Our customers run glue and potting cells on small robots, and they're fed up with valves whose shot size drifts when the material warms up or thickens. I want a set of three motor-driven dispensing valves for the robot's wrist: a slim one for dots, a big one for beads and potting, and a twin for two-part resins. Plan on 400 sets a year, at no more than about €4,000 a set to build.

The slim one should give 1 ml/min, stay within 300 mm long and 40 mm square without needle or hose, and weigh under 0.5 kg. The big one: 175 ml/min without pauses, 330 mm long with its needle, under 2 kg. The twin: 5 ml/min of each resin at 1:1 and any ratio up to 10:1, within 400 mm high and 180 mm wide without mixer or hoses, under 2 kg. Its resin side is often mineral-filled. Feeds run up to 6 bar, and outlets can see 20 bar when something clogs. No drips after a shot. Customers repair these themselves, so parts worn by the fluid must come out with hand tools. A leaking seal has to show before resin reaches the motor, and the controller must notice if one side of the twin clogs or runs dry.

They have to fit what's there. Slim and big take Luer lock needles (ISO 80369-7); the twin takes bell-inlet static mixers on a 7/8-14 UNF thread. Feed threads are M6 for the slim, G1/4 for the big and G1/8 for each side of the twin. Brackets: two M3 10 mm apart plus a 3 mm pin for the slim; four M4 on 16 x 20 mm plus two 3 mm pins for the big; two M6 36 mm apart for the twin. The controller has 24 V motor outputs at 1 A each and a 200 V servo amplifier.

---

## What the valves must do
Shot size may not follow viscosity, so each valve must meter by volume. It must run without pauses, reverse to stop a drip, and hold 20 bar at a clogged outlet. Filled resin will wear something out, and that part must be cheap to reach.

## How to meter

| Option | At the brief's limits | Verdict |
|---|---|---|
| Timed air pressure | A resin half again as thick delivers a third less | Fails the main need |
| Piston | A 20 mm bore with a 100 mm stroke holds 31 ml: 11 s at 175 ml/min, then a refill | Breaks the bead |
| Steel rotor in a rubber double helix | Closed cavities travel to the outlet; a reverse turn sucks back | Chosen |

The rotor sweeps 4 x eccentricity x diameter x stator pitch a turn.

| Pump | Rotor, eccentricity, stator pitch (mm) | Stages | Swept per turn | Share of 20 bar per stage |
|---|---|---|---|---|
| Slim (pen) | 3.6, 0.25, 4 | 3 | 0.014 ml | 6.7 bar |
| Twin A | 3.5, 0.55, 8 | 4 | 0.062 ml | 5 bar |
| Twin B | 3.5, 0.55, 8 | 3 | 0.062 ml | 6.7 bar |
| Large | 7.4, 1.2, 21 | 4 | 0.75 ml | 5 bar |

Pump A takes the filled resin. Its fourth stage lowers the pressure on each seal line as the rubber wears. The rubber squeezes the rotor by 0.16 to 0.3 mm. That grip seals the cavities and holds the rotor still, so there is no brake. It also takes up volume: I estimate 0.010, 0.05 and 0.65 ml delivered a turn, to be tested.

## Two drive sizes, four drives
Ratios from 1:1 to 10:1 rule out a fixed gear between the twin's pumps, so each has its own motor.

One 40 mm servo drive for everything would be simple. With gearhead it weighs over 720 g, so two would take over 1.44 kg of the twin's 2 kg, and its side plugs leave the slim valve's 40 mm square. A 22 mm gearmotor with encoder weighs 130 g. It can't drive the large pump: 20 bar x 0.75 ml x 300 rpm is 7.5 W before friction, and it gives 0.45 Nm x 12.6 rad/s = 5.7 W. So pen and twin share the small drive, which also serves the cost aim, and the large valve has a servo.

| | Pen | Twin, each | Large |
|---|---|---|---|
| Needed at 20 bar with friction (estimate, to be tested) | 0.06 Nm | 0.1 Nm | 0.24 for pressure + 4 stages x 0.23 for friction = 1.2 Nm |
| Rated | 10 mNm x 64 x 0.7 = 0.45 Nm | 0.45 Nm | 0.32 Nm x 10 x 0.9 = 2.88, taken as 2.8 Nm |
| Speed | 120 rpm | 120 rpm | 300 rpm |
| Peak | 0.7 Nm | 0.7 Nm | 5 Nm |
| Rotor neck | 3.0 mm | 2.3 mm | 4.9 mm |
| Neck shear at peak, 16T/πd³ | 132 MPa | 293 MPa | 216 MPa |

Quenched and tempered 42CrMo4 yields in shear near 520 MPa, so the rotors outlast a stall in cured resin. The flexible shafts below are ordered for the same peaks.

## Letting the rotor orbit
The rotor's axis circles the stator's once a turn. Two universal joints would allow that, but their pivots would rub in filled resin, and their wear would become lost motion at suck-back. A wound flexible shaft in a rubber sheath has no pivots for the resin to reach. It bends sideways by 0.25 mm over 10.55 mm free length in the pen, 0.55 over 19.9 in the twin and 1.2 over 26.1 in the large valve. Cross pins join it to rotor and pump shaft, so a rotor comes off without disturbing the bearings.

At 20 bar the large rotor pushes up with about 2 MPa x 75 mm² (its 9.8 mm crest circle) = 151 N; pen and twin push with 26 and 33 N. A collar on the pump shaft passes this to the upper of two ball bearings, 6 x 15 x 5 or 10 x 19 x 5.

## Keeping resin out of the bearings
Two polyethylene lip seals sit below the bearings. Between seals and bearings lies a leakage chamber that drains to the outside: at the back of pen and large valve, at both sides of the twin. The coupling and motor are above.

## Keeping two resins apart
Each resin has its own channel through both manifold blocks and its own 4 mm outlet, so they meet only in the mixer. A 0 to 25 bar sensor in each channel shows a clog as a rise in pressure and an empty feed as a fall.

## Pieces and processes
At 400 sets a year everything metal is cut from bar, tube or block. Cast housings would still need their bearing and seal bores machined, and dies besides.

| Pieces | Material | Process | What it asks of the shape |
|---|---|---|---|
| Housings, collars, caps, hubs, top plate, hand nut, needle sleeve, large bleed screw | Aluminium 6061-T6, anodised except the hubs | Turned, milled | Both bearing seats bored in one chucking |
| Motor tubes | Aluminium 6061-T6 | Turned from drawn tube | Plain bores, fine thread |
| Manifolds, sensor covers, inlet blocks, elbows | Aluminium 6061-T6 | Milled, drilled | Straight channels; their crossing within a deburring tool's reach |
| Rotors | 42CrMo4, hard chromed | Turned, helix chased | A neck for the helix to run out |
| Pump shafts | Stainless 316 | Turned, ground | Seal track 0.05 under the bearing seat |
| Stator sleeves, pen cartridge, end piece, seal carriers, needle adapter, inlet pipes and insert, twin bleed screws | Stainless 316 | Turned | Plain bore for bonding in the stators |
| Linings | FKM | Moulded in their sleeves or cartridge | Core unscrews |
| Drive boards | FR4 | Etched, parts soldered on | A notch for the key pin |
| Pen nut, mixer nut | Stainless 303 | Turned | Flats or grip for hand and spanner |

Aluminium casings keep the mass down. FKM suits oils and many solvents. Motors, gearheads, coupling stars, flexible shafts, bearings, seals, O-rings, sensors, connectors and screws are bought.

## Wires and hoses
Each small drive has two motor wires and four encoder wires. A round board under the cap joins them to the connector and filters the motor's leads. Both leads have slack, so they are plugged in before board and cap enter the tube. The twin's hoses enter from above, through elbows at its sides. The large motor keeps its two side plugs.

## Assembly and repair
1. Press the bearings on the shaft and slide them into their housing; add lower hub and seals.
2. Pin flexible shaft and rotor on.
3. On the large valve, fit star, gearhead and top plate now, while a key still reaches the plate's screws from below.
4. Screw on the feed or pump housing, and push the stator on over the wetted rotor while turning the shaft.
5. Fit the outlet parts, then the motor.

A worn stator leaves pen or large valve after one nut. On the twin, a key passes through the lower manifold to four captive screws, and the pump lifts off; the stator stands 7 mm out and has a groove for a fork. For a rotor, the feed housing of pen or large valve also comes off, with the motor in place. The twin's drive must come off first, by two set screws.

## Check against the brief

| Target | Verdict |
|---|---|
| Shot size steady as material warms or thickens | Not shown: slip, heat and wear change what the rubber delivers; to be tested warm, cold and with filled resin |
| 1, 5 and 175 ml/min | To be tested; estimates are 1.2, 6 and 195 |
| Ratio to 10:1 | To be tested with B at 12 rpm |
| Pen within 300 long, 40 square | Met: 267.5, 35 x 33.2 |
| Large within 330 | Met: 329 with the 17.5 mm needle drawn; one over 18.5 mm is too long |
| Twin within 400 x 180 | Met: 360 x 157 |
| Under 0.5, 2 and 2 kg | To be weighed; estimates are 0.45, 1.5 and 1.8 |
| Feed at 6 bar, outlet at 20 bar | Feed: the lip seals' rating is to be had from their maker. Outlet: twin A and the large one to be tested; pen and twin B fall short by estimate. About 6 bar a stage is usual for such pumps; pen and twin B need 6.7, twin A and the large one 5. Two stages would give the large one only 2 x 6 = 12 bar and three 18, so it has four: 4 x 6 = 24 bar. Pen and twin B have three, so they too give 18, 2 short. So each needs a fourth stage before release, which isn't in the model yet. There is room: the pen would be 267.5 + 4 = 271.5 mm long, and B as tall as A |
| No pauses | Met: continuous rotation |
| No drips | To be tested; all drives reverse |
| Hand-tool repair | Met: keys, spanner, fork and pin punch free stators, rotors and seals |
| Visible leaks | Met with the outlet down: the drains lie below the bearings. Not shown when tilted; the buyer must say how far the wrist tilts |
| Clog or empty feed noticed | One sensor per resin; to be tested with thin resin, whose pressure is low |
| Outlets, feed threads, brackets, controller | First three met: threads as asked, bracket holes 10, 16 x 20 and 36 mm apart. The controller's current limits, encoder counters and 4 to 20 mA inputs are to be confirmed. Pen and large valve have the same lock sleeve, which takes in only the lugged end of a hub, so wings stay outside. A nut slipped on over the needle would pass no hub wider than 6.9 mm below its lugs, so no winged ones |
| €4,000 | Not costed, to be summed from quotes before release; the shared small drive and the lack of casting dies serve it |

Weak spots:
- The controller's full 1 A could give a small drive about 1.1 Nm, which puts 460 MPa on a twin neck. So the controller's outputs for these drives must be set to 0.6 A when the valves are fitted, which gives 0.66 Nm. The necks and the flexible shafts, ordered for 0.7 Nm, depend on that setting; that the controller offers it is still to be confirmed. If not, the drive boards need a current limiter. The servo amplifier must be set to 1.9 A peak, for 5 Nm.
- Some amine hardeners and ketones attack FKM; each resin needs a soak test. The buyer must name the resins; where FKM fails, linings, O-rings and sheaths need another rubber.
- The large block's coupling window and key hole, and the pen's key slot, stay open to dust. They need plugs, not drawn yet.
- Screw counterbores are 6 and 7.6 mm for M3 and M4, under the standard 6.5 and 8, to keep wall in slim housings.
- The large gearhead needs a special short, flatted shaft, so customers should stock one.

design.py (build123d, millimetres) builds the pieces and their assembly, and ends with product, the parts list, where each made piece names the folder of its shop programs. Its other words: bodies: what moves as one, the first standing still; joins: how the copies of a body hold; joints: a tree, each at 0 in the pose drawn; stops: copies that meet at the end of a range; couples: gears, screws, belts and cables; cables: drawn only; order: each copy with the way it comes from, and how far; show: about six seconds of the product at work; stands: false if it is held, hung or bolted down; mounted: what a wall, door or bench holds; part_of: the larger machine; yearly: how many are made in a year; spec: the ratings, loads, sizes and flows of such a product; drives: what moves each axis; tools: tool points with their payload; tolerances: datums, sizes and fits that matter, by piece. Part 1 of 4:

FILE: design.py
"""Three servo progressive cavity dispensing valves: a pen valve, a large valve and a twin valve for two-part resins."""

import math
from functools import cache
from typing import NamedTuple

from build123d import *


UP, DOWN, LEFT, RIGHT, FRONT, BACK = (0, 0, 1), (0, 0, -1), (-1, 0, 0), (1, 0, 0), (0, -1, 0), (0, 1, 0)
BASE = (Align.CENTER, Align.CENTER, Align.MIN)


class Thread(NamedTuple):
    """A thread about z, from its free end or mouth to where it stops."""
    d: float
    pitch: float
    male: bool = False
    start: float = 0
    end: float = 0

    @property
    def core(self):
        return round((self.d - self.pitch) * 20) / 20

    @property
    def relief(self):
        return self.d - 1.5 * self.pitch

    def outside(self, start, end):
        return self._replace(male=True, start=start, end=end)

    def inside(self, start, end):
        return self._replace(male=False, start=start, end=end)


class Cut(NamedTuple):
    """One step of a hole: a drill, flat (bottomed), ream, tap, sink or lead (a sink down a bore), to a depth under its mouth."""
    kind: str
    at: tuple
    along: tuple
    d: float
    depth: float
    pitch: float = 0


class Pump(NamedTuple):
    """A single-helix rotor in a double-helix stator of twice its pitch; it sweeps 4 x eccentricity x d x pitch a turn. The rubber is narrower than d by grip."""
    d: float
    eccentricity: float
    pitch: float
    grip: float
    stages: int
    tip: float
    funnel: float
    lining_d: float
    waist: float
    head_d: float
    head_l: float

    @property
    def helix_l(self):
        return self.stages * self.pitch

    @property
    def lining_l(self):
        return self.tip + self.helix_l + self.funnel

    @property
    def crest(self):
        return self.d + 2 * self.eccentricity

    @property
    def neck(self):
        return self.d - 2 * self.eccentricity - 0.1

    @property
    def neck_z(self):
        return self.helix_l + (self.crest - self.neck) / 2

    @property
    def rotor_l(self):
        return self.neck_z + self.waist + (self.head_d - self.neck) / 2 + self.head_l


class Flex(NamedTuple):
    """A wound flexible shaft with its sheath and two swaged ferrules, whose tangs are pinned across in the rotor and the pump shaft."""
    core: float
    sheath: float
    ferrule_d: float
    ferrule_l: float
    tang_d: float
    tang_l: float
    pin: tuple
    pin_z: float


class Spindle(NamedTuple):
    """A pump shaft, measured from the underside of its lower bearing."""
    d: float
    collar_d: float
    tail: float
    span: float
    hub_z: float


class Coupling(NamedTuple):
    """A jaw coupling: two like hubs and an elastomer star."""
    d: float
    bore: float
    flat: float
    hub_l: float
    star_l: float
    star_d: float
    arm: float
    screw: Thread
    screw_l: float


# ---- Standards, fits and edges
M2, M2_5, M3, M4, M5 = Thread(2, 0.4), Thread(2.5, 0.45), Thread(3, 0.5), Thread(4, 0.7), Thread(5, 0.8)
M6, M6_FINE, M8_FINE, M8_EXTRA_FINE = Thread(6, 1), Thread(6, 0.5), Thread(8, 1), Thread(8, 0.75)
M12_FINE, M16_FINE, M26_FINE, M34_FINE = Thread(12, 1), Thread(16, 1), Thread(26, 1), Thread(34, 1.5)
G_EIGHTH, G_QUARTER = Thread(9.728, 0.907), Thread(13.157, 1.337)  # ISO 228 pipe threads
FEED_PORTS = {G_EIGHTH: (8.5, 10), G_QUARTER: (12.5, 14.6)}  # ISO 1179-1 ports, for studs 8 and 12 long: thread and floor
UNF_SEVEN_EIGHTHS = Thread(22.225, 1.814)  # 7/8-14 UNF, the retaining thread of bell-inlet static mixers
LUER_TIP, LUER_L, LUER_TAPER = 3.97, 7.5, 0.06  # ISO 80369-7 male Luer cone
LUER_CREST, LUER_ROOT, LUER_LEAD, LUER_GROOVE = 7, 8, 5, 1.5  # ISO 80369-7 two-start lock thread
CLEARANCE = {2: 2.2, 2.5: 2.7, 3: 3.4, 4: 4.5}
HEAD_ROOM = {2: 4.2, 3: 6, 4: 7.6}  # a counterbore leaves the head more play than the hole leaves the shank, and keeps 0.8 of wall
CAP_HEAD = {2: (3.8, 1.5), 3: (5.5, 2.5), 4: (7, 3)}  # ISO 4762 head and key
BUTTON_HEAD = {2.5: (4.7, 1.4, 1.5), 4: (7.6, 2.2, 2.5)}  # ISO 7380 head, its height, and key
SLIP, END_PLAY, LIGHT_PRESS, SEAL_PRESS = 0.04, 0.1, 0.01, 0.15
LEAD_IN, EDGE = 0.4, 0.2
DRILL_POINT = 140

# ---- Seals and bearings
BEARING_W = 5
SMALL_BEARING, LARGE_BEARING = (6, 15), (10, 19)  # 696 and 6800
SEAT_OVER = {6: 0.006, 10: 0.007}  # a bearing seat lies between its size and the upper limit of ISO 286 k5, so that no inner ring is loose
BEARING_PLAY = 0.01  # the outer rings stand still, and slide into H7 bores
SMALL_SEAL, LARGE_SEAL = (6, 10, 2.5), (10, 16, 3)  # lip seals
TRACK_UNDER, NOSE_UNDER, LIP_UNDER = 0.05, 0.4, 0.2  # seal track, shaft nose and free lip, each so much under the bearing seat
SUMP_Z, DRAIN_Z, DRAIN_D, DRAINS, GALLERY, TELL_TALE_D = 1.5, 2.3, 2, 4, (2.4, 1), 2.5  # what passes the seals runs out below the bearings
HOUSING_RING, CARTRIDGE_RING, CARRIER_RING, STATOR_RING = (12.5, 1.5), (9, 1), (18.5, 1.5), (20.5, 1.5)  # bore and cord
PORT_RING, STEM_RING, BLEED_RING, SENSOR_RING = (8.5, 1), (6.5, 1), (4, 1), (4.5, 1)
OUTLET_RING, CHANNEL_RING, INLET_RING = (10, 1.5), (5, 1.5), (7, 1.5)
GLAND_DEPTH, GLAND_WIDTH = 0.8, 1.4  # shares of the cord
PORT_NECK, PORT_STUD, PORT_TAPPED, PORT_DRILLED = 1.5, 6.5, 7.2, 9

# ---- Pumping elements
PEN_PUMP = Pump(d=3.6, eccentricity=0.25, pitch=4, grip=0.16, stages=3, tip=0.6, funnel=1, lining_d=7, waist=0.9, head_d=5.6, head_l=5.3)  # delivers 0.01 ml
PUMP_A = Pump(d=3.5, eccentricity=0.55, pitch=8, grip=0.2, stages=4, tip=0.5, funnel=2, lining_d=9, waist=1.5, head_d=5.6, head_l=5.3)  # sweeps 0.06 ml and delivers 0.05
PUMP_B = PUMP_A._replace(stages=PUMP_A.stages - 1)  # one stage shorter
LARGE_PUMP = Pump(d=7.4, eccentricity=1.2, pitch=21, grip=0.3, stages=4, tip=1, funnel=3.5, lining_d=15, waist=1.5, head_d=9.8, head_l=7.5)  # sweeps 0.75 ml and delivers 0.65
SMALL_FLEX = Flex(core=3, sheath=4, ferrule_d=4.6, ferrule_l=3.5, tang_d=4, tang_l=4.5, pin=(2, 6), pin_z=2.3)
LARGE_FLEX = Flex(core=5, sheath=7, ferrule_d=8, ferrule_l=5, tang_d=7, tang_l=6.5, pin=(3, 10), pin_z=3.3)
KEY_D, KEY_L, KEYWAY_W = 2, 6, 2.1  # the stator's pin
KEYWAY_RELIEF = (1, 0.5)  # a bore is this much wider along its keyway, and this far beyond, so that the O-ring passes untouched

# ---- Couplings
SMALL_COUPLING = Coupling(d=13, bore=4, flat=1.5, hub_l=7, star_l=6, star_d=6.4, arm=2.5, screw=M3, screw_l=4)
LARGE_COUPLING = Coupling(d=22, bore=8, flat=3.3, hub_l=6.5, star_l=6, star_d=12, arm=4, screw=M4, screw_l=6)
GEARHEAD_COUPLING = LARGE_COUPLING._replace(bore=10, flat=4.3)  # its upper hub, on the 40 mm gearhead's shaft
JAW_GAP = 0.5

# ---- The 22 mm drive that pen and twin share
TUBE_D = 28.5
TUBE_BORE, TUBE_TAPPED, TUBE_STUD, TUBE_RELIEF = 24, 8, 6.5, 1.5
GEARMOTOR_D, GEARHEAD_L, MOTOR_L, ENCODER_L, SMALL_RATIO = 22, 40, 32, 4, 64
GEARHEAD_PILOT, GEARHEAD_CIRCLE, GEARHEAD_SCREWS, GEARHEAD_SHAFT_L = 14, 18, 3, 15.5
SPIGOT_D, SPIGOT_L, SPIGOT_BORE, COLLAR_BORE, WEB_T = 25.5, 8.5, 15, 22.2, 3
PEN_GEARHEAD_TURN, TWIN_GEARHEAD_TURN = 90, 180  # the first screw's angle keeps all three clear of the set screws
SEAT_Z, SEAT_R, SEAT_D, DRIVE_SCREW_L = -5.5, 11.4, 3.2, 4  # the seats take the reaction torque, and the set screws end below the mounting flats
CAP_NOSE_D, CAP_BORE, CAP_MOUTH, CAP_WALL = 25, 19.6, 22, 2.5
CAP_SCREW_Z, CAP_SCREW_L, CAP_SCREW_ANGLES = -3.3, 5, (60, 120)  # a cap is pushed in without turning, and two screws hold it from behind
CONNECTOR_FLAT = 0.7  # the flat that keys a connector in its D-hole
BOARD_D, BOARD_T, SOCKET_Y, BOARD_RING = 24.8, 1.6, 4, (22, 1.5)
BOARD_PIN, BOARD_PIN_Z, BOARD_NOTCH_W = (2, 4), 0.4, 2.2  # a pin in the back of the tube keys the board
SOCKET, PLUG = (10.5, 3.5, 4.5), (9, 2.3, 5)  # JST ZH, six ways

# ---- Pen valve, from the outlet up
LOCK_D, LOCK_Z, LOCK_TOP, LOCK_RIBS, LOCK_MODULE, LOCK_TEETH = 10, 0.5, 12, (1.7, 9), 0.3, 36
CARTRIDGE_D, CARTRIDGE_NECK = 9.5, 7
CARTRIDGE_BORE, CARTRIDGE_FLOOR, CARTRIDGE_THROAT, CARTRIDGE_SPIGOT, CARTRIDGE_L = 2, 13.8, 7.4, 10.5, 39
FLANGE_D, FLANGE_Z, FLANGE_TOP, FLANGE_FLATS, CARTRIDGE_GROOVE = 14, 29, 33, 11.5, 36
PEN_NUT_Z, PEN_NUT_L, PEN_NUT_MODULE, PEN_NUT_TEETH, PEN_NUT_FLATS, PEN_NUT_FLAT_L = 26.5, 15.2, 0.4, 48, 18, 7
FEED_Z, FEED_L, PEN_BODY_D, PEN_BODY_FLATS = 42, 19, 35, 31
NOSE_L, NOSE_THREAD_L, NOSE_SLOT = 11, 8, 2
PEN_INLET_Z, PEN_BLEED_Z, INSERT_D, INSERT_T = 8.5, 11, 12.5, 4
INSERT_TAPPED, INSERT_KEY = 5.5, 4
PEN_SCREW_R, PEN_SCREW_SUNK = 13.5, 6
PEN_HOUSING_L, PEN_FLAT_L, PEN_ROUND_D, PEN_CONE_L = 56, 33.5, 30.5, 2
ACCESS_SLOT, PEN_DOWEL_Z, PEN_MOUNT_Z, PEN_MOUNT_Y = (5, 4), 9.5, 5.5, 5
PEN_COLLAR_L, PEN_TUBE_L, PEN_CAP_L = 9.5, 94.5, 37
CAP_GROOVES, CAP_GROOVE_Z, CAP_GROOVE_PITCH, CAP_GROOVE_D, CAP_GROOVE_DEPTH = 4, 12, 6, 2, 0.8
PEN_CONNECTOR_L, PEN_CONNECTOR_NUT = 9.5, (18, 3)
SMALL_CARRIER_L, SMALL_CARRIER_FLANGE, PEN_CAVITY_D, PEN_CAP_NOSE = 4.5, (18, 4.5), 21, 7
PEN_SPINDLE = Spindle(d=6, collar_d=8, tail=13.5, span=15.5, hub_z=23.5)

# ---- Twin valve, from the outlet up
TWIN_PITCH, TWIN_FLATS, TWIN_CORNER_D, TWIN_CHAMFER = 35.5, 31.5, 41, 1
MIXER_NUT_Z, MIXER_NUT_FLATS, MIXER_NOSE, MIXER_NOSE_L = 2, 25, (13, 14), 7
MIXER_LIP, MIXER_HOLE, MIXER_RUN_OUT = 4, 17.5, 2.8  # the lip stops 1 short of the boss, so it draws up a bell's flange, 2 to 4 thick and up to 20 across
MANIFOLD_Z, MANIFOLD_W, MANIFOLD_H, MANIFOLD_CHAMFER, MANIFOLD_LIP = 18.5, 61, 30, 0.7, 9
MANIFOLD_T, CHANNEL_D, OUTLET_X = 33, 3, 3.2
OUTLET_D, CHANNEL_KNEE = 4, 0  # channel and outlet meet at the root of the boss, where a deburring tool reaches them
MOUNT_D, MOUNT_SINK, LOWER_MOUNT_Z, UPPER_MOUNT_Z = 6.6, 8, 15.5, 21.5
PUMP_SCREW_X, MANIFOLD_SCREW_Y, PUMP_SCREW_SUNK, MANIFOLD_SCREW_SUNK = 7, 11.5, 16, 8
KEY_HOLE_D = 4.5  # a key reaches the captive pump screws through the lower manifold, so a pump lifts off the closed head
DOWEL_D, DOWEL_L, DOWEL_Y = 3, 8, 10
SENSOR_Z, SENSOR_STUD, SENSOR_REACH, SENSOR_RING_Z = 8.5, 5.5, 12, -10.3  # its diaphragm is a part of the channel's wall
COVER_W, COVER_Z, COVER_H, COVER_CHAMFER, COVER_EDGE, COVER_RECESS = 21.5, 5, 44.5, 2, 0.7, (17.5, 22, 1)
COVER_T, COVER_WALL, COVER_FOOT, COVER_CORNER = 30, 3, 15, 3.5
COVER_BAY_Y, BAY_CORNER, COVER_SOCKET_Y = -1.5, 3, 7  # the sensor's socket points down in a bay, clear of the mounting face
COVER_SCREW_Y, COVER_SCREW_HEIGHTS, COVER_SCREW_SUNK = -6.5, (4, 11), 3.2
HOUSING_A_L, FOOT_H, FOOT_W = 71, 8, 27
TWIN_SLEEVE_D, TWIN_SLEEVE_PILOT, TWIN_KEY_Z, TWIN_CHAMBER_D = 15, 7, 9.5, 8.5
PRY_GROOVE = (13, 3.5, 5.5)  # a fork draws the stator out by it
TWIN_BLEED_DROP, TWIN_KNOB, TWIN_KNOB_BOSS, TWIN_KNOB_MOUTH = 10.5, (20, 15, 3), (12, 3), 5
INLET_BLOCK, INLET_BLOCK_T, PIPE_D, PIPE_L, ELBOW, ELBOW_RISE, ELBOW_CHAMFER = 26, 13.5, 13, 14, (17.5, 20, 26), 3.5, 1.5
FEED_BORE, INLET_SCREW, INLET_SCREW_SUNK = 6, (6, 8.8), 3.5
JOURNAL_D, JOURNAL_L, PIPE_RING_Z, PIPE_END = 11, 5.5, 7.1, 8.6  # the pipe plugs into block and elbow
PIPE_SEAT_Z, PIPE_SEAT_R, PIPE_SCREW_L = 3, 4.5, 5  # a set screw in a seat at each end keeps the elbow upright
ELBOW_PORT_X, ELBOW_PASSAGE = 10, (4.5, 12)
SEAL_HOUSING_L, WEEP_Z, WEEP_D, TWIN_HOUSING_L, TWIN_COLLAR_L, TWIN_CONE_L, TWIN_CONE_D = 21, 17.5, 3, 28.5, 13.5, 8, 31
TWIN_SCREW_R, TWIN_SCREW_FLOOR, BEARING_PILOT = 16.6, 2.5, 1.5
TWIN_TUBE_L, TWIN_CAP_L, TWIN_CONNECTOR_L, TWIN_CONNECTOR_NUT = 126.5, 9.5, 11.5, (14, 2.5)
TWIN_CAP_NOSE = 18
TWIN_SPINDLE = Spindle(d=6, collar_d=8, tail=31.5, span=10.5, hub_z=18)

# ---- Large valve, from the needle up
NEEDLE_TIP_D, NEEDLE_L, NEEDLE_HUB_D, NEEDLE_TOP = 1.7, 9.7, 6.5, 17.5
ADAPTER_Z, ADAPTER_BORE, ADAPTER_FLATS = 12, 2.2, 11
END_Z, END_D, END_STEP = 28, 26.5, (16, 3)
END_FLANGE_D, END_FLANGE_Z, END_L, LARGE_STATOR_Z, LARGE_SLEEVE_D, LARGE_KEY_Z = 31.5, 42, 46, 9, 23, 39
HAND_NUT_Z, HAND_NUT_D, HAND_NUT_L, HAND_NUT_STEP, FLUTES, FLUTE_D, FLUTE_DEPTH = 65.5, 39, 23, (35, 1.5), 10, 16, 1.2
LARGE_FEED_Z, LARGE_FEED_L, LARGE_FLATS, LARGE_CORNER_D = 166, 20, 42, 57
BARREL_D, BARREL_THREAD_TOP, BARREL_FLANGE = 31, -76, (41.5, 2)
BARREL_PILOT_L, LARGE_CHAMBER_D, LARGE_SCREW_SUNK = 4.5, 18, 8
INLET_PAD_Y, LARGE_INLET_Z, LARGE_PASSAGE_Z = 26.5, 10, 7.5  # the back stands out as a pad, for a G1/4 stud and its seal
LARGE_BLEED_Z, LARGE_KNOB, LARGE_KNOB_NECK, LARGE_KNOB_MOUTH, LARGE_KNOB_TURN = 8.5, (17, 11, 4), (10.5, 2.5), 3, 30
LARGE_CARRIER_D, LARGE_CARRIER_L, LARGE_CARRIER_FLANGE, LARGE_CAVITY_D = 21, 8, (26, 4.5), 25
BLOCK_L, BLOCK_CORNER_D, NOTCH_Z, NOTCH_H, NOTCH_FROM, WINDOW, WINDOW_Z = 34, 55.5, 15, 14, 12.3, (6.5, 4), 28.5
BLOCK_TAPS, BLOCK_DOWEL_FRONT, BLOCK_DOWEL_LEFT = (10, (21.5, 28)), 11.5, 14
POCKET_TO, BLOCK_MOUNT = 20.2, (8, (7, 27))
PLATE_T, PLATE_RING = 5, (41.5, 2.5)
PLATE_BORE, PLATE_PILOT_L, PLATE_RECESS, PLATE_SCREW_R, PLATE_SCREW_SUNK = 23, 1.5, 2.5, 23.1, 4.2  # a straight key reaches the plate's screws through the block's M4 holes
LARGE_PILOT, LARGE_CIRCLE = 26, 34  # the PLE40 gearhead face, with four M4 and a 10 mm shaft
RING_D, RING_L, INPUT_D, INPUT_ROUND_L, INPUT_SQUARE_L, CLAMP_X, CLAMP_Z = 40, 23, 41, 9.5, 10.5, -7.5, 14.5
LARGE_RATIO, LARGE_SHAFT_L = 10, 10  # the shaft is ordered short, with a flat
SERVO_W, SERVO_FLANGE_T, SERVO_L, SERVO_COVER_L = 40, 3.5, 38.5, 16
SERVO_PILOT, SERVO_CIRCLE, SERVO_SHAFT_D, SERVO_SHAFT_L = 30, 46, 8, 18  # the 40 mm servo face
LARGE_SPINDLE = Spindle(d=10, collar_d=12.4, tail=18.5, span=7.5, hub_z=14)

# ---- Where the three valves hang
PEN = Pos(-99, -113, 26) * Rot(0, 0, 5)
LARGE = Pos(6, 0, 21.5) * Rot(0, 0, 21)
TWIN = Pos(170, 195, 0) * Rot(0, 0, -11)

# ---- Sizes that follow from those above
SMALL_BORE, LARGE_BORE = SMALL_BEARING[1], LARGE_BEARING[1]
SHIELD = 2.6  # a shoulder this much narrower than a bearing touches its outer ring only
PEN_BOARD_DEPTH, TWIN_BOARD_DEPTH = (nose + GLAND_DEPTH * BOARD_RING[1] for nose in (PEN_CAP_NOSE, TWIN_CAP_NOSE))
PEN_HOUSING_Z = FEED_Z + FEED_L
PEN_BEARING_Z = SMALL_CARRIER_FLANGE[1]
PEN_COLLAR_Z = PEN_HOUSING_Z + PEN_HOUSING_L
HOUSING_B_L = HOUSING_A_L - PUMP_A.pitch
TWIN_PUMP_Z = MANIFOLD_Z + 2 * MANIFOLD_H
TWIN_WIDTH = TWIN_PITCH + TWIN_FLATS
SMALL_REACH = SMALL_COUPLING.hub_l + SMALL_COUPLING.star_l + JAW_GAP + GEARHEAD_SHAFT_L
PEN_WEB_Z = PEN_BEARING_Z + PEN_SPINDLE.hub_z + SMALL_REACH - PEN_HOUSING_L
TWIN_WEB_Z = BEARING_PILOT + TWIN_SPINDLE.hub_z + SMALL_REACH - TWIN_HOUSING_L
BARREL_END = END_Z + END_L - LARGE_FEED_Z
BLOCK_Z = LARGE_FEED_Z + LARGE_FEED_L
PLATE_Z = BLOCK_Z + BLOCK_L
RING_Z = PLATE_Z + PLATE_T + PLATE_RING[1]
INPUT_L = INPUT_ROUND_L + INPUT_SQUARE_L
SERVO_Z = RING_Z + RING_L + INPUT_L
KNOB_GAP, KNOB_GLAND, KNOB_TAPPED, KNOB_FLOOR, KNOB_SEAT = 0.6, 3.3, 9.1, 10.4, 2
KNOB_WEAR = 0.5  # the cone can bed in so far before anything else meets


# ---- Sketches and features that many pieces share

def chamfered(corners):
    """The points (radius, z) of a half section whose corners are (diameter, z) or (diameter, z, chamfer)."""
    ring, points = [Vector(c[0] / 2, c[1]) for c in corners], []
    for k, corner in enumerate(corners):
        here, neighbours = ring[k], (ring[k - 1], ring[(k + 1) % len(ring)])
        points += [here + (other - here).normalized() * corner[2] for other in neighbours] if len(corner) > 2 else [here]
    return [(round(p.X, 4), round(p.Y, 4)) for p in points]


def half_section(corners):
    with BuildSketch(Plane.XZ, mode=Mode.PRIVATE) as half:
        Polygon(*chamfered(corners), align=None)
    return half.sketch


def ring_groove(d, ring, z):
    """The corners of an O-ring's groove in a diameter d, with its middle at z."""
    half = GLAND_WIDTH * ring[1] / 2
    return [(d, z - half), (ring[0], z - half), (ring[0], z + half), (d, z + half)]


def circle_of(count, radius, z, first=45):
    return [(radius * math.cos(a), radius * math.sin(a), z) for a in (math.radians(first + 360 * k / count) for k in range(count))]


def drilled(at, along, d, depth):
    return [Cut("drill", at, along, d, depth)]


def flat_bottomed(at, along, d, depth):
    return [Cut("flat", at, along, d, depth)]


def sunk(at, along, d):
    return [Cut("sink", at, along, d, d / 2)]


def stepped(at, along, d, depth):
    """A counterbore that ends in a cone, which leads an O-ring into the smaller bore behind it."""
    return flat_bottomed(at, along, d, depth) + [Cut("lead", tuple(Vector(at) + Vector(along) * depth), along, d, d / 2)]


def reamed(at, along, d, depth):
    return drilled(at, along, round(d - 0.2, 1), depth + 0.6) + [Cut("ream", at, along, d, depth)]


def tapped(at, along, thread, depth, core_depth=None):
    return drilled(at, along, thread.core, core_depth or depth + 3 * thread.pitch) + [Cut("tap", at, along, thread.d, depth, thread.pitch)]


def counterbored(at, along, thread, head_depth, depth):
    return flat_bottomed(at, along, HEAD_ROOM[thread.d], head_depth) + drilled(at, along, CLEARANCE[thread.d], depth + 0.3)


def counterbored_across(at, along, thread, head_depth, depth):
    """The same, but drilled from the far side."""
    far, back = Vector(at) + Vector(along) * depth, -Vector(along)
    return flat_bottomed(at, along, HEAD_ROOM[thread.d], head_depth) + drilled(tuple(far), tuple(back), CLEARANCE[thread.d], depth - head_depth + 0.3)


def gland_bore(ring):
    return round(ring[0] + 2 * GLAND_DEPTH * ring[1], 2)


def port(at, along, thread, ring, bore, depth, lengths=(PORT_NECK, PORT_TAPPED, PORT_DRILLED)):
    """A tapped port whose mouth takes the O-ring on a stud's neck, and the passage behind it."""
    gland, tap, floor = lengths
    return (flat_bottomed(at, along, gland_bore(ring), gland) + flat_bottomed(at, along, thread.core, floor)
            + drilled(at, along, bore, depth) + [Cut("tap", at, along, thread.d, tap, thread.pitch)] + sunk(at, along, gland_bore(ring) + 0.6))


def feed_port(at, along, thread):
    tap, floor = FEED_PORTS[thread]
    return flat_bottomed(at, along, thread.core, floor) + [Cut("tap", at, along, thread.d, tap, thread.pitch)] + sunk(at, along, round(thread.d + 0.2, 1))


def bleed_port(at, along, depth):
    return port(at, along, M5, STEM_RING, KNOB_SEAT, depth, (KNOB_GLAND, KNOB_TAPPED, KNOB_FLOOR))


def face_gland(at, along, ring):
    return flat_bottomed(at, along, ring[0] + 2 * ring[1], GLAND_DEPTH * ring[1])


def cut_holes(cuts):
    """Takes holes out of the part that is being built."""
    tools = []
    for cut in cuts:
        point = cut.d / 2 / math.tan(math.radians(DRILL_POINT / 2)) if cut.kind == "drill" else 0
        floor = [(0, cut.depth)] if cut.kind in ("sink", "lead") else [(cut.d, cut.depth), (0, cut.depth + point)]
        with BuildPart(mode=Mode.PRIVATE) as tool:
            revolve(half_section([(0, 0), (cut.d, 0), *floor]), Axis.Z)
        tools.append(Plane(cut.at, z_dir=cut.along).location * tool.part)
    for tool in tools:
        add(tool, mode=Mode.SUBTRACT)


def mill_flats(across, z0, z1, square=True):
    """Leaves four flats, or two that face along x, between two heights."""
    with BuildSketch(Plane.XY.offset(z0), mode=Mode.PRIVATE) as waste:
        Circle(2 * across)
        Rectangle(across, across if square else 3 * across, mode=Mode.SUBTRACT)
    extrude(waste.sketch, z1 - z0, dir=UP, mode=Mode.SUBTRACT)


def serrate(module, teeth, z0, z1):
    """Straight gripping ribs."""
    root, tip = module * (teeth / 2 - 1.25), module * (teeth / 2 + 1.25)
    with BuildSketch(Plane.XY.offset(z0), mode=Mode.PRIVATE) as gaps:
        with PolarLocations(0, teeth, start_angle=180 / teeth):
            Polygon((root, -0.35 * module), (tip, -1.3 * module), (tip, 1.3 * module), (root, 0.35 * module), align=None)
    extrude(gaps.sketch, z1 - z0, dir=UP, mode=Mode.SUBTRACT)


def hex_corners(flats):
    return flats / math.cos(math.radians(30))


def mill_hexagon(flats, z0, z1):
    with BuildSketch(Plane.XY.offset(z0), mode=Mode.PRIVATE) as waste:
        Circle(flats)
        RegularPolygon(flats / 2, 6, major_radius=False, mode=Mode.SUBTRACT)
    extrude(waste.sketch, z1 - z0, dir=UP, mode=Mode.SUBTRACT)


def turned(corners, holes=()):
    """A piece that is nothing but its revolved half section, and its cross holes."""
    with BuildPart() as piece:
        revolve(half_section(corners), Axis.Z)
        cut_holes(holes)
    return piece.part


def luer_cone():
    return [(LUER_TIP, 0, EDGE), (LUER_TIP + LUER_TAPER * LUER_L, LUER_L)]


# ---- Pumping elements: rotors, rubber linings and their sleeves

def eye(flex, z, way):
    """The corners of the socket for a ferrule's tang, from its mouth at z to its floor."""
    floor = z + way * (flex.tang_l + END_PLAY)
    return [(flex.tang_d, z), (flex.tang_d, floor), (0, floor)]


def pin_hole(flex, d, z):
    """The joint's pin is pressed in, and driven out to change the rotor or the seals."""
    return reamed((0, -d / 2, z), BACK, flex.pin[0] - 2 * LIGHT_PRESS, d + 0.5)


def tip_chamfer(pump):
    """It leaves the tip narrower than the stator's slot."""
    return pump.eccentricity + pump.grip


def rotor_head(pump, flex):
    top = pump.rotor_l
    return [(pump.neck, pump.neck_z), (pump.neck, pump.neck_z + pump.waist), (pump.head_d, top - pump.head_l), (pump.head_d, top), *eye(flex, top, -1)]


def rotor_section(pump, flex):
    """The rotor as turned, before its helix is chased."""
    return [(0, 0), (pump.crest, 0, tip_chamfer(pump)), (pump.crest, pump.helix_l), *rotor_head(pump, flex)]


def rotor_holes(pump, flex):
    return pin_hole(flex, pump.head_d, pump.rotor_l - flex.pin_z)


def rotor(pump, flex):
    clear, tip_d, end = pump.crest + 1, pump.crest - 2 * tip_chamfer(pump), pump.helix_l + pump.pitch
    with BuildPart() as piece:
        with BuildSketch(mode=Mode.PRIVATE) as lobe:
            with Locations((pump.eccentricity, 0)):
                Circle(pump.d / 2)
        with Locations([(0, 0, k * pump.pitch / 2) for k in range(2 * pump.stages + 1)]):
            add(Solid.extrude_linear_with_rotation(lobe.face(), (0, 0, 0), (0, 0, pump.pitch / 2), 360))
        revolve(half_section([(tip_d - 1, -0.5), (clear, -0.5), (clear, (clear - tip_d) / 2)]), Axis.Z, mode=Mode.SUBTRACT)
        revolve(half_section([(0, pump.neck_z), (pump.neck, pump.neck_z), (clear, pump.helix_l - 0.5), (clear, end), (0, end)]), Axis.Z, mode=Mode.SUBTRACT)  # the helix runs out into the neck
        revolve(half_section([(0, pump.neck_z), *rotor_head(pump, flex)]), Axis.Z)
        cut_holes(rotor_holes(pump, flex))
    return piece.part


def stator_core(pump):
    """The double helix inside a lining, in lengths of one pitch."""
    with BuildSketch(mode=Mode.PRIVATE) as oval:
        SlotCenterToCenter(4 * pump.eccentricity, pump.d - pump.grip)
    stage = Solid.extrude_linear_with_rotation(oval.face(), (0, 0, 0), (0, 0, pump.pitch), 360)
    return [Pos(0, 0, pump.tip + k * pump.pitch) * stage for k in range(-1, pump.stages + 1)]


def lining(pump):
    top, mouth, throat = pump.lining_l, pump.d + 4 * pump.eccentricity + LEAD_IN, pump.d - pump.grip - EDGE
    with BuildPart() as piece:
        revolve(half_section([(0, 0), (pump.lining_d, 0), (pump.lining_d, top), (mouth, top), (throat, top - pump.funnel), (0, top - pump.funnel)]), Axis.Z)  # with the funnel that leads the rotor in
        add(stator_core(pump), mode=Mode.SUBTRACT)
    return piece.part


def sleeve_grooves(pump):
    return [4, pump.lining_l - 2.5] if pump is LARGE_PUMP else [pump.lining_l - 3]


def sleeve_section(pump, d, ring):
    grooves = [corner for z in sleeve_grooves(pump) for corner in ring_groove(d - SLIP, ring, z)]
    root, low, high = PRY_GROOVE
    pry = [] if pump is LARGE_PUMP else [(d - SLIP, low), (root, low), (root, high), (d - SLIP, high)]
    return [(d - SLIP, 0, LEAD_IN), *pry, *grooves, (d - SLIP, pump.lining_l, LEAD_IN), (pump.lining_d, pump.lining_l), (pump.lining_d, 0)]


def key_hole(d, z):
    return reamed((0, d / 2, z), FRONT, KEY_D - 2 * LIGHT_PRESS, KEY_L - 1)


def sleeve(pump, d, ring, key_z):
    with BuildPart() as piece:
        revolve(half_section(sleeve_section(pump, d, ring)), Axis.Z)
        cut_holes(key_hole(d, key_z))
    return piece.part


def key_place(pump, key_z):
    return Plane((0, pump.lining_d / 2, key_z), z_dir=BACK).location


def make_pen_rotor():
    return rotor(PEN_PUMP, SMALL_FLEX)


def make_rotor_a():
    return rotor(PUMP_A, SMALL_FLEX)


def make_rotor_b():
    return rotor(PUMP_B, SMALL_FLEX)


def make_large_rotor():
    return rotor(LARGE_PUMP, LARGE_FLEX)


def make_pen_lining():
    return lining(PEN_PUMP)


def make_lining_a():
    return lining(PUMP_A)


def make_lining_b():
    return lining(PUMP_B)


def make_large_lining():
    return lining(LARGE_PUMP)


def make_sleeve_a():
    return sleeve(PUMP_A, TWIN_SLEEVE_D, HOUSING_RING, TWIN_KEY_Z)


def make_sleeve_b():
    return sleeve(PUMP_B, TWIN_SLEEVE_D, HOUSING_RING, TWIN_KEY_Z)


def make_large_sleeve():
    return sleeve(LARGE_PUMP, LARGE_SLEEVE_D, STATOR_RING, LARGE_KEY_Z)


# ---- Pump shafts, couplings and seal carriers

def stub_top(spindle, coupling):
    return spindle.hub_z + coupling.hub_l - JAW_GAP


def seal_track(spindle, flex):
    """Its diameter and its ends. It begins past the pin, and the lower bearing slides over it without touching."""
    return spindle.d - TRACK_UNDER, flex.pin_z + flex.pin[0] / 2 + 1 - spindle.tail, 0


def shaft_section(spindle, coupling, flex):
    d, tail, stub, top = spindle.d, -spindle.tail, coupling.bore - SLIP / 2, stub_top(spindle, coupling)
    track, low, high = seal_track(spindle, flex)
    return [(d - NOSE_UNDER, tail, EDGE), (d - NOSE_UNDER, low - 0.6), (track, low), (track, high), (d, high),
            (d, BEARING_W), (spindle.collar_d, BEARING_W), (spindle.collar_d, spindle.span), (d, spindle.span),
            (d, spindle.hub_z, 0.3), (stub, spindle.hub_z), (stub, top, 0.3), (0, top), *eye(flex, tail, 1)[::-1]]


def shaft_holes(spindle, flex):
    return pin_hole(flex, spindle.d - NOSE_UNDER, flex.pin_z - spindle.tail)


def shaft(spindle, coupling, flex):
    with BuildPart() as piece:
        revolve(half_section(shaft_section(spindle, coupling, flex)), Axis.Z)
        with Locations((0, -coupling.flat, spindle.hub_z + 1)):  # the flat for the hub's set screw
            Box(coupling.bore, coupling.bore, coupling.hub_l, align=(Align.CENTER, Align.MAX, Align.MIN), mode=Mode.SUBTRACT)
        cut_holes(shaft_holes(spindle, flex))
    return piece.part


def make_pen_shaft():
    return shaft(PEN_SPINDLE, SMALL_COUPLING, SMALL_FLEX)


def make_twin_shaft():
    return shaft(TWIN_SPINDLE, SMALL_COUPLING, SMALL_FLEX)


def make_large_shaft():
    return shaft(LARGE_SPINDLE, LARGE_COUPLING, LARGE_FLEX)


def jaw_top(coupling):
    return coupling.hub_l + coupling.star_l - JAW_GAP


def hub_section(coupling):
    top = jaw_top(coupling)
    return [(coupling.d, 0, 0.3), (coupling.d, top, 0.3), (coupling.star_d, top, 0.3), (coupling.star_d, coupling.hub_l),
            (coupling.bore, coupling.hub_l), (coupling.bore, 0, 0.3)]


def hub_holes(coupling):
    return tapped((0, -coupling.d / 2, coupling.hub_l / 2), BACK, coupling.screw, coupling.d / 2 - coupling.flat / 3, coupling.d / 2 + 0.3)


def hub(coupling):
    with BuildPart() as piece:
        revolve(half_section(hub_section(coupling)), Axis.Z)
        with BuildSketch(Plane.XY.offset(coupling.hub_l)):
            Circle(coupling.d)
            with PolarLocations(0, 2):
                with Locations((coupling.arm / 2, coupling.arm / 2)):
                    Rectangle(coupling.d / 2, coupling.d / 2, align=Align.MIN, mode=Mode.SUBTRACT)
        extrude(amount=coupling.star_l, mode=Mode.SUBTRACT)
        cut_holes(hub_holes(coupling))
    return piece.part


def make_small_hub():
    return hub(SMALL_COUPLING)


def make_large_hub():
    return hub(LARGE_COUPLING)


def make_gearhead_hub():
    return hub(GEARHEAD_COUPLING)


def seal_pocket(seal, length):
    """The bore for two lip seals in a spigot that reaches length below z = 0, from the top down."""
    floor = 2 * seal[2] - length
    return [(seal[0] + 0.5, floor), (seal[1], floor), (seal[1], -length, 0.3)]


def carrier_section(d, length, flange, ring, seal, bearing):
    """Over the seals lies a leakage chamber; cross holes drain it into a gallery, which meets the housing's tell-tale at any turn."""
    relief, rim, (wide, deep) = bearing[1] - SHIELD, flange[0] - SLIP, GALLERY
    gallery = [(rim, DRAIN_Z - wide / 2), (rim - 2 * deep, DRAIN_Z - wide / 2), (rim - 2 * deep, DRAIN_Z + wide / 2), (rim, DRAIN_Z + wide / 2)]
    return [(d - SLIP, -length, LEAD_IN), *ring_groove(d - SLIP, ring, -length / 2), (d - SLIP, 0), (rim, 0), *gallery, (rim, flange[1], LEAD_IN),
            (relief, flange[1]), (relief, SUMP_Z), (seal[0] + 0.5, SUMP_Z), *seal_pocket(seal, length)]


def carrier_holes(flange, bearing):
    ways = circle_of(DRAINS, 1, 0, 0)
    return [c for x, y, _ in ways for c in drilled((x * flange[0] / 2, y * flange[0] / 2, DRAIN_Z), (-x, -y, 0), DRAIN_D, (flange[0] - bearing[1] + SHIELD) / 2 + 0.5)]


def tell_tale(flats, flange):
    return drilled((0, flats / 2, DRAIN_Z), FRONT, TELL_TALE_D, (flats - flange[0]) / 2 + 0.5)  # at the back


PEN_CARRIER_SECTION = carrier_section(SMALL_BORE, SMALL_CARRIER_L, SMALL_CARRIER_FLANGE, HOUSING_RING, SMALL_SEAL, SMALL_BEARING)
LARGE_CARRIER_SECTION = carrier_section(LARGE_CARRIER_D, LARGE_CARRIER_L, LARGE_CARRIER_FLANGE, CARRIER_RING, LARGE_SEAL, LARGE_BEARING)
PEN_CARRIER_HOLES, LARGE_CARRIER_HOLES = carrier_holes(SMALL_CARRIER_FLANGE, SMALL_BEARING), carrier_holes(LARGE_CARRIER_FLANGE, LARGE_BEARING)


def make_pen_seal_carrier():
    return turned(PEN_CARRIER_SECTION, PEN_CARRIER_HOLES)


def make_large_seal_carrier():
    return turned(LARGE_CARRIER_SECTION, LARGE_CARRIER_HOLES)


def bearing_seat(bearing, spindle, first_z, cavity_d):
    """The inside of a bearing housing from the coupling's cavity down to the upper bearing's shoulder."""
    shoulder = first_z + spindle.span + BEARING_W + END_PLAY
    return [(cavity_d, shoulder + 1), (bearing[1] - SHIELD, shoulder + 1), (bearing[1] - SHIELD, shoulder), (bearing[1] + BEARING_PLAY, shoulder)]


# ---- Casings of the 22 mm drive: collars, tubes, caps and the board

def collar_thread(length):
    return M26_FINE.outside(length + TUBE_STUD, length + TUBE_RELIEF)


def collar_section(d, length, cone_l, cone_d, web_z):
    thread = collar_thread(length)
    cone = [(cone_d, length)] if cone_d > thread.relief else []
    cup = [(COLLAR_BORE, thread.start, 0.3), (COLLAR_BORE, web_z)] if web_z < thread.start else []
    return [(SPIGOT_D - SLIP, -SPIGOT_L, LEAD_IN), (SPIGOT_D - SLIP, 0), (d, 0, EDGE), (d, length - cone_l), *cone,
            (thread.relief, length), (thread.relief, thread.end), (thread.d, thread.end), (thread.d, thread.start, 0.6), *cup,
            (GEARHEAD_PILOT, web_z, 0.3), (GEARHEAD_PILOT, web_z - WEB_T), (SPIGOT_BORE, web_z - WEB_T), (SPIGOT_BORE, -SPIGOT_L, 0.3)]


def collar_holes(web_z, turn, sides):
    mouths = circle_of(GEARHEAD_SCREWS, GEARHEAD_CIRCLE / 2, -SPIGOT_L, turn)
    holes = [c for at in mouths for c in counterbored_across(at, UP, M2, SPIGOT_L + web_z - WEB_T, SPIGOT_L + web_z)]
    return holes + [c for x, y, _ in sides for c in flat_bottomed((x * SPIGOT_D / 2, y * SPIGOT_D / 2, SEAT_Z), (-x, -y, 0), SEAT_D, SPIGOT_D / 2 - SEAT_R)]


PEN_COLLAR_SECTION = collar_section(PEN_ROUND_D, PEN_COLLAR_L, 1, TUBE_D, PEN_WEB_Z)
PEN_COLLAR_HOLES = collar_holes(PEN_WEB_Z, PEN_GEARHEAD_TURN, (LEFT, RIGHT))
TWIN_COLLAR_SECTION = collar_section(TWIN_CORNER_D, TWIN_COLLAR_L, TWIN_CONE_L, TWIN_CONE_D, TWIN_WEB_Z)
TWIN_COLLAR_HOLES = collar_holes(TWIN_WEB_Z, TWIN_GEARHEAD_TURN, (FRONT, BACK))


def make_pen_collar():
    with BuildPart() as piece:
        revolve(half_section(PEN_COLLAR_SECTION), Axis.Z)
        cut_holes(PEN_COLLAR_HOLES)
    return piece.part


def make_twin_collar():
    with BuildPart() as piece:
        revolve(half_section(TWIN_COLLAR_SECTION), Axis.Z)
        mill_flats(TWIN_FLATS, 0, TWIN_COLLAR_L)
        cut_holes(TWIN_COLLAR_HOLES)
    return piece.part


TUBE_THREAD = M26_FINE.inside(0, TUBE_TAPPED)


def tube_section(length, board_depth):
    thread, seat = TUBE_THREAD, length - board_depth - BOARD_T
    return [(TUBE_D, 0, EDGE), (TUBE_D, length, EDGE), (CAP_NOSE_D, length, LEAD_IN), (CAP_NOSE_D, seat), (TUBE_BORE, seat),
            (TUBE_BORE, thread.end + 2), (thread.core, thread.end + 2), (thread.core, thread.end), (thread.d, thread.end), (thread.d, 0, EDGE)]


def cap_screw_mouths(d, z=0):
    """Where the cap's screws enter a diameter, and their way in; the cap's shoulder is at z."""
    ways = [circle_of(1, 1, 0, angle)[0] for angle in CAP_SCREW_ANGLES]
    return [((x * d / 2, y * d / 2, z + CAP_SCREW_Z), (-x, -y, 0)) for x, y, _ in ways]


def tube_holes(length, board_depth):
    through = (TUBE_D - TUBE_BORE) / 2 + 0.3
    return [*[c for at, along in cap_screw_mouths(TUBE_D, length) for c in drilled(at, along, CLEARANCE[M2_5.d], through)],
            *reamed((0, TUBE_D / 2, length - board_depth - BOARD_T + BOARD_PIN_Z), FRONT, BOARD_PIN[0] - 2 * LIGHT_PRESS, through)]


def make_pen_tube():
    return turned(tube_section(PEN_TUBE_L, PEN_BOARD_DEPTH), tube_holes(PEN_TUBE_L, PEN_BOARD_DEPTH))


def make_twin_tube():
    return turned(tube_section(TWIN_TUBE_L, TWIN_BOARD_DEPTH), tube_holes(TWIN_TUBE_L, TWIN_BOARD_DEPTH))


CAP_HOLES = [c for at, along in cap_screw_mouths(CAP_NOSE_D) for c in tapped(at, along, M2_5, (CAP_NOSE_D - CAP_BORE) / 2 + 1.2)]
CAP_GROOVE_HEIGHTS = [CAP_GROOVE_Z + k * CAP_GROOVE_PITCH for k in range(CAP_GROOVES)]


def d_hole(connector):
    """The radius of a connector's hole, and how far its flat lies behind the axis."""
    radius = connector.d / 2 + END_PLAY / 2
    return radius, radius - CONNECTOR_FLAT


def cap_section(length, nose, connector):
    """Its nose presses the board on the tube's shoulder through an O-ring, which takes up the laminate's tolerance."""
    hole = 2 * d_hole(connector)[1] - 1
    return [(CAP_NOSE_D - SLIP, -nose, 0.3), (CAP_NOSE_D - SLIP, 0), (TUBE_D, 0, EDGE), (TUBE_D, length, 1.2), (hole, length), (hole, length - CAP_WALL),
            (CAP_BORE, length - CAP_WALL), (CAP_BORE, -nose, (CAP_MOUTH - CAP_BORE) / 2)]


def cap(length, nose, connector, grooves=()):
    radius, flat = d_hole(connector)
    with BuildPart() as piece:
        revolve(half_section(cap_section(length, nose, connector)), Axis.Z)
        with BuildSketch(Plane.XY.offset(length)):
            Circle(radius)
            with Locations((0, flat)):
                Rectangle(2 * radius, radius, align=(Align.CENTER, Align.MIN), mode=Mode.SUBTRACT)
        extrude(amount=-CAP_WALL, mode=Mode.SUBTRACT)
        for z in grooves:
            with Locations((0, 0, z)):
                Torus(TUBE_D / 2 - CAP_GROOVE_DEPTH + CAP_GROOVE_D / 2, CAP_GROOVE_D / 2, mode=Mode.SUBTRACT)
        cut_holes(CAP_HOLES)
    return piece.part


def make_pen_cap():
    return cap(PEN_CAP_L, PEN_CAP_NOSE, M16_FINE, CAP_GROOVE_HEIGHTS)


def make_twin_cap():
    return cap(TWIN_CAP_L, TWIN_CAP_NOSE, M12_FINE)


BOARD_PIN_Y = TUBE_D / 2 - BOARD_PIN[1]


@cache
def make_drive_board():
    with BuildPart() as piece:
        with BuildSketch():
            Circle(BOARD_D / 2)
            SlotCenterPoint((0, TUBE_D / 2), (0, BOARD_PIN_Y), BOARD_NOTCH_W, mode=Mode.SUBTRACT)
        extrude(amount=BOARD_T)
    return piece.part


# ---- Pen valve

LOCK_L = LOCK_TOP - LOCK_Z
LOCK_HELIX_L = 6.5  # the loosest ISO 80369-7 hub seats 6.2 up the cone, with its lugs still in the thread
LOCK_THREAD = M6_FINE.inside(LOCK_L, LOCK_HELIX_L + LUER_GROOVE + 0.1)
LOCK_RIB_D = LOCK_MODULE * (LOCK_TEETH + 2)
LOCK_SECTION = [(LOCK_D, 0, 0.3), (LOCK_D, LOCK_RIBS[0]), (LOCK_RIB_D, LOCK_RIBS[0], 0.3), (LOCK_RIB_D, LOCK_RIBS[1], 0.3), (LOCK_D, LOCK_RIBS[1]), (LOCK_D, LOCK_L, 0.3),
                (LOCK_THREAD.d, LOCK_L), (LOCK_THREAD.d, LOCK_THREAD.end), (LUER_ROOT + 0.1, LOCK_THREAD.end), (LUER_ROOT + 0.1, LOCK_HELIX_L), (LUER_CREST, LOCK_HELIX_L), (LUER_CREST, 0)]


def make_needle_sleeve():
    with BuildPart() as piece:
        revolve(half_section(LOCK_SECTION), Axis.Z)
        half, rise = 180 * LUER_GROOVE / LUER_LEAD, LOCK_HELIX_L + 2 * EDGE
        with BuildSketch(Plane.XY.offset(-EDGE), mode=Mode.PRIVATE) as groove:  # the Luer lock's two-start thread
            with BuildLine():
                root = CenterArc((0, 0), LUER_ROOT / 2, -half, 2 * half)
                Polyline(root @ 1, (1, 0), root @ 0)
            make_face()
        start = Solid.extrude_linear_with_rotation(groove.face(), (0, 0, 0), (0, 0, rise), 360 * rise / LUER_LEAD)
        for angle in (0, 180):
            add(Rot(0, 0, angle) * start, mode=Mode.SUBTRACT)
        serrate(LOCK_MODULE, LOCK_TEETH, *LOCK_RIBS)
    return piece.part


CARTRIDGE_THREAD = M6_FINE.outside(LUER_L, LOCK_TOP - 1)
THROAT_Z = CARTRIDGE_FLOOR + PEN_PUMP.lining_l

CARTRIDGE_SECTION = [
    *luer_cone(), (CARTRIDGE_THREAD.d, LUER_L, 0.3), (CARTRIDGE_THREAD.d, CARTRIDGE_THREAD.end), (CARTRIDGE_THREAD.relief, CARTRIDGE_THREAD.end), (CARTRIDGE_THREAD.relief, LOCK_TOP),
    (CARTRIDGE_NECK, LOCK_TOP), (CARTRIDGE_NECK, LOCK_TOP + 0.8), (CARTRIDGE_D - SLIP, LOCK_TOP + 0.8, 0.6), (CARTRIDGE_D - SLIP, FLANGE_Z), (FLANGE_D, FLANGE_Z, EDGE), (FLANGE_D, FLANGE_TOP, LEAD_IN),
    (CARTRIDGE_SPIGOT - SLIP, FLANGE_TOP), *ring_groove(CARTRIDGE_SPIGOT - SLIP, CARTRIDGE_RING, CARTRIDGE_GROOVE), (CARTRIDGE_SPIGOT - SLIP, CARTRIDGE_L, LEAD_IN),
    (CARTRIDGE_THROAT, CARTRIDGE_L), (CARTRIDGE_THROAT, THROAT_Z), (PEN_PUMP.lining_d, THROAT_Z), (PEN_PUMP.lining_d, CARTRIDGE_FLOOR), (CARTRIDGE_BORE, CARTRIDGE_FLOOR), (CARTRIDGE_BORE, 0)]


def make_pen_cartridge():
    """The stator's casing and the Luer outlet in one."""
    with BuildPart() as piece:
        revolve(half_section(CARTRIDGE_SECTION), Axis.Z)
        mill_flats(FLANGE_FLATS, FLANGE_Z, FLANGE_TOP, square=False)  # they key it in the feed housing
    return piece.part


def nut_section(d, length, chamfer, thread, lip, hole):
    """A union nut: its lip draws a flange toward the thread."""
    return [(d, 0, chamfer), (d, length, chamfer), (thread.d, length, EDGE), (thread.d, thread.end), (thread.core, thread.end), (thread.core, lip), (hole, lip), (hole, 0, EDGE)]


PEN_NUT_D = PEN_NUT_MODULE * (PEN_NUT_TEETH + 2)
PEN_NUT_THREAD = M16_FINE.inside(PEN_NUT_L, FEED_Z - NOSE_THREAD_L - 1 - PEN_NUT_Z)
PEN_NUT_SECTION = nut_section(PEN_NUT_D, PEN_NUT_L, 0.5, PEN_NUT_THREAD, FLANGE_Z - PEN_NUT_Z, CARTRIDGE_D + 0.2)


def make_pen_nut():
    with BuildPart() as piece:
        revolve(half_section(PEN_NUT_SECTION), Axis.Z)
        serrate(PEN_NUT_MODULE, PEN_NUT_TEETH, 0, PEN_NUT_L)
        mill_flats(PEN_NUT_FLATS, 0, PEN_NUT_FLAT_L, square=False)
    return piece.part


NOSE_THREAD = M16_FINE.outside(-NOSE_THREAD_L, -1.5)
NOSE_BORE_TOP = CARTRIDGE_L - FEED_Z + EDGE
FEED_SECTION = [(FLANGE_D, -NOSE_L, EDGE), (FLANGE_D, NOSE_THREAD.start), (NOSE_THREAD.d, NOSE_THREAD.start, 0.6), (NOSE_THREAD.d, NOSE_THREAD.end), (NOSE_THREAD.relief, NOSE_THREAD.end),
                (NOSE_THREAD.relief, 0), (PEN_BODY_D, 0, EDGE), (PEN_BODY_D, FEED_L, EDGE), (SMALL_BORE, FEED_L, LEAD_IN), (SMALL_BORE, FEED_L - SMALL_CARRIER_L - END_PLAY),
                (CARTRIDGE_D, FEED_L - SMALL_CARRIER_L - END_PLAY), (CARTRIDGE_D, NOSE_BORE_TOP), (CARTRIDGE_SPIGOT, NOSE_BORE_TOP), (CARTRIDGE_SPIGOT, NOSE_SLOT + LEAD_IN - NOSE_L),
                (CARTRIDGE_SPIGOT + 2 * LEAD_IN, NOSE_SLOT - NOSE_L), (CARTRIDGE_SPIGOT + 2 * LEAD_IN, -NOSE_L)]
PEN_INLET, PEN_BLEED = (0, -PEN_BODY_FLATS / 2, PEN_INLET_Z), (-PEN_BODY_FLATS / 2, 0, PEN_BLEED_Z)
FEED_HOLES = [*[c for at in circle_of(4, PEN_SCREW_R, 0) for c in counterbored(at, UP, M3, PEN_SCREW_SUNK, FEED_L)],
              *port(PEN_INLET, BACK, G_EIGHTH, PORT_RING, 5, PEN_BODY_FLATS / 2 - 2),
              *flat_bottomed(PEN_BLEED, RIGHT, 6.5, GLAND_DEPTH * BLEED_RING[1]), *tapped(PEN_BLEED, RIGHT, M4, 7.2, PEN_BODY_FLATS / 2 - 2)]


def make_pen_feed_housing():
    with BuildPart() as piece:
        revolve(half_section(FEED_SECTION), Axis.Z)
        mill_flats(PEN_BODY_FLATS, 0, FEED_L)
        with Locations((0, 0, -NOSE_L)):  # the slot that keys the cartridge
            Box(FLANGE_FLATS + 0.1, 2 * FLANGE_D, NOSE_SLOT, align=BASE, mode=Mode.SUBTRACT)
        cut_holes(FEED_HOLES)
    return piece.part


def stud(thread, ring, way, z=0):
    """The corners of a port's stud, from the face at z to its tip."""
    return [(ring[0], z), (ring[0], z + way * PORT_NECK), (thread.d, z + way * PORT_NECK), (thread.d, z + way * PORT_STUD, 0.6)]


def stud_thread(thread, way, z=0):
    return thread.outside(z + way * PORT_STUD, z + way * PORT_NECK)


INSERT_THREADS = [stud_thread(G_EIGHTH, -1), M6.inside(INSERT_T, INSERT_T - INSERT_TAPPED)]
INSERT_SECTION = [*stud(G_EIGHTH, PORT_RING, -1)[::-1], (INSERT_D, 0), (INSERT_D, INSERT_T, 0.3), (M6.d, INSERT_T, EDGE), (M6.d, INSERT_THREADS[1].end),
                  (M6.core, INSERT_THREADS[1].end), (M6.core, INSERT_THREADS[1].end - 2), (INSERT_KEY, INSERT_THREADS[1].end - 2), (INSERT_KEY, -PORT_STUD)]


def make_inlet_insert():
    with BuildPart() as piece:
        revolve(half_section(INSERT_SECTION), Axis.Z)
        with BuildSketch(Plane.XY.offset(-PORT_STUD)):  # a hexagon key tightens it
            RegularPolygon(INSERT_KEY / 2 + SLIP, 6, major_radius=False)
        extrude(amount=PORT_STUD, mode=Mode.SUBTRACT)
    return piece.part


def spigot_bore(length):
    return [(SPIGOT_D, length, LEAD_IN), (SPIGOT_D, length - SPIGOT_L - 0.3)]


def set_screw_holes(sides, radius, length, sink=None):
    mouths = [((x * radius, y * radius, length + SEAT_Z), (-x, -y, 0)) for x, y, _ in sides]
    return [c for at, along in mouths for c in tapped(at, along, M3, radius - SEAT_R + 1, radius - SEAT_R + 2) + (sunk(at, along, sink) if sink else [])]


PEN_ACCESS_Z = PEN_BEARING_Z + PEN_SPINDLE.hub_z + SMALL_COUPLING.hub_l / 2
PEN_HOUSING_SECTION = [(PEN_BODY_D, 0, EDGE), (PEN_BODY_D, PEN_FLAT_L), (PEN_ROUND_D, PEN_FLAT_L + PEN_CONE_L), (PEN_ROUND_D, PEN_HOUSING_L, EDGE), *spigot_bore(PEN_HOUSING_L),
                       (PEN_CAVITY_D, PEN_HOUSING_L - SPIGOT_L - 0.3), *bearing_seat(SMALL_BEARING, PEN_SPINDLE, PEN_BEARING_Z, PEN_CAVITY_D),
                       (SMALL_BORE + BEARING_PLAY, PEN_BEARING_Z, LEAD_IN), (SMALL_CARRIER_FLANGE[0], PEN_BEARING_Z), (SMALL_CARRIER_FLANGE[0], 0, 0.3)]
PEN_HOUSING_HOLES = [*[c for at in circle_of(4, PEN_SCREW_R, 0) for c in tapped(at, UP, M3, 8.5)],
                     *set_screw_holes((LEFT, RIGHT), PEN_ROUND_D / 2, PEN_HOUSING_L), *tell_tale(PEN_BODY_FLATS, SMALL_CARRIER_FLANGE),
                     *reamed((PEN_BODY_FLATS / 2, 0, PEN_DOWEL_Z), LEFT, DOWEL_D, 4),
                     *[c for y in (-PEN_MOUNT_Y, PEN_MOUNT_Y) for c in tapped((PEN_BODY_FLATS / 2, y, PEN_MOUNT_Z), LEFT, M3, 5)]]


def make_pen_bearing_housing():
    with BuildPart() as piece:
        revolve(half_section(PEN_HOUSING_SECTION), Axis.Z)
        mill_flats(PEN_BODY_FLATS, 0, PEN_HOUSING_L)
        with BuildSketch(Plane.XZ):  # a key reaches the hub's set screw through this slot
            with Locations((0, PEN_ACCESS_Z)):
                SlotOverall(*ACCESS_SLOT, rotation=90)
        extrude(amount=PEN_BODY_D / 2, mode=Mode.SUBTRACT)
        cut_holes(PEN_HOUSING_HOLES)
    return piece.part


# ---- Bleed screws: a cone shuts the seat, and one turn lets air out through the stem

KNOB_THREAD = M5.outside(KNOB_WEAR - KNOB_TAPPED, -KNOB_GLAND - 0.7)
KNOB_NOSE_D, KNOB_VENT_D, KNOB_CROSS_D, KNOB_CROSS_Z, KNOB_RING_Z = 3.6, 2, 0.9, -9.1, -1.6
KNOB_VENT_END = KNOB_CROSS_Z - 0.5


def knob_section(head, mouth):
    thread, land, land_z, top = KNOB_THREAD, gland_bore(STEM_RING) - 2 * SLIP, KNOB_WEAR - KNOB_GLAND, head[-1][1]
    cone = [(0, -KNOB_FLOOR - 0.5), (KNOB_SEAT - 1, -KNOB_FLOOR - 0.5), (KNOB_NOSE_D, (KNOB_NOSE_D - KNOB_SEAT) / 2 - KNOB_FLOOR), (KNOB_NOSE_D, thread.start)]
    stem = [(thread.d, thread.start, 0.45), (thread.d, thread.end), (thread.relief, thread.end), (thread.relief, land_z), (land, land_z),
            *ring_groove(land, STEM_RING, KNOB_RING_Z), (land, KNOB_GAP)]
    vent = [(mouth, top, 0.3), (mouth, top - 3), (KNOB_VENT_D, top - 3)]
    return [*cone, *stem, *head, *vent, (KNOB_VENT_D, KNOB_VENT_END), (0, KNOB_VENT_END)]


KNOB_HOLES = drilled((KNOB_NOSE_D / 2, 0, KNOB_CROSS_Z), LEFT, KNOB_CROSS_D, KNOB_NOSE_D + 0.3)
TWIN_KNOB_GRIP = (KNOB_GAP, KNOB_GAP + TWIN_KNOB[2])
TWIN_KNOB_SECTION = knob_section([(TWIN_KNOB[0], TWIN_KNOB_GRIP[0], 0.3), (TWIN_KNOB[0], TWIN_KNOB_GRIP[1], 0.8), (TWIN_KNOB_BOSS[0], TWIN_KNOB_GRIP[1]),
                                  (TWIN_KNOB_BOSS[0], TWIN_KNOB_GRIP[1] + TWIN_KNOB_BOSS[1], 0.8)], TWIN_KNOB_MOUTH)
LARGE_KNOB_GRIP = (LARGE_KNOB_NECK[1], LARGE_KNOB_NECK[1] + LARGE_KNOB[2])
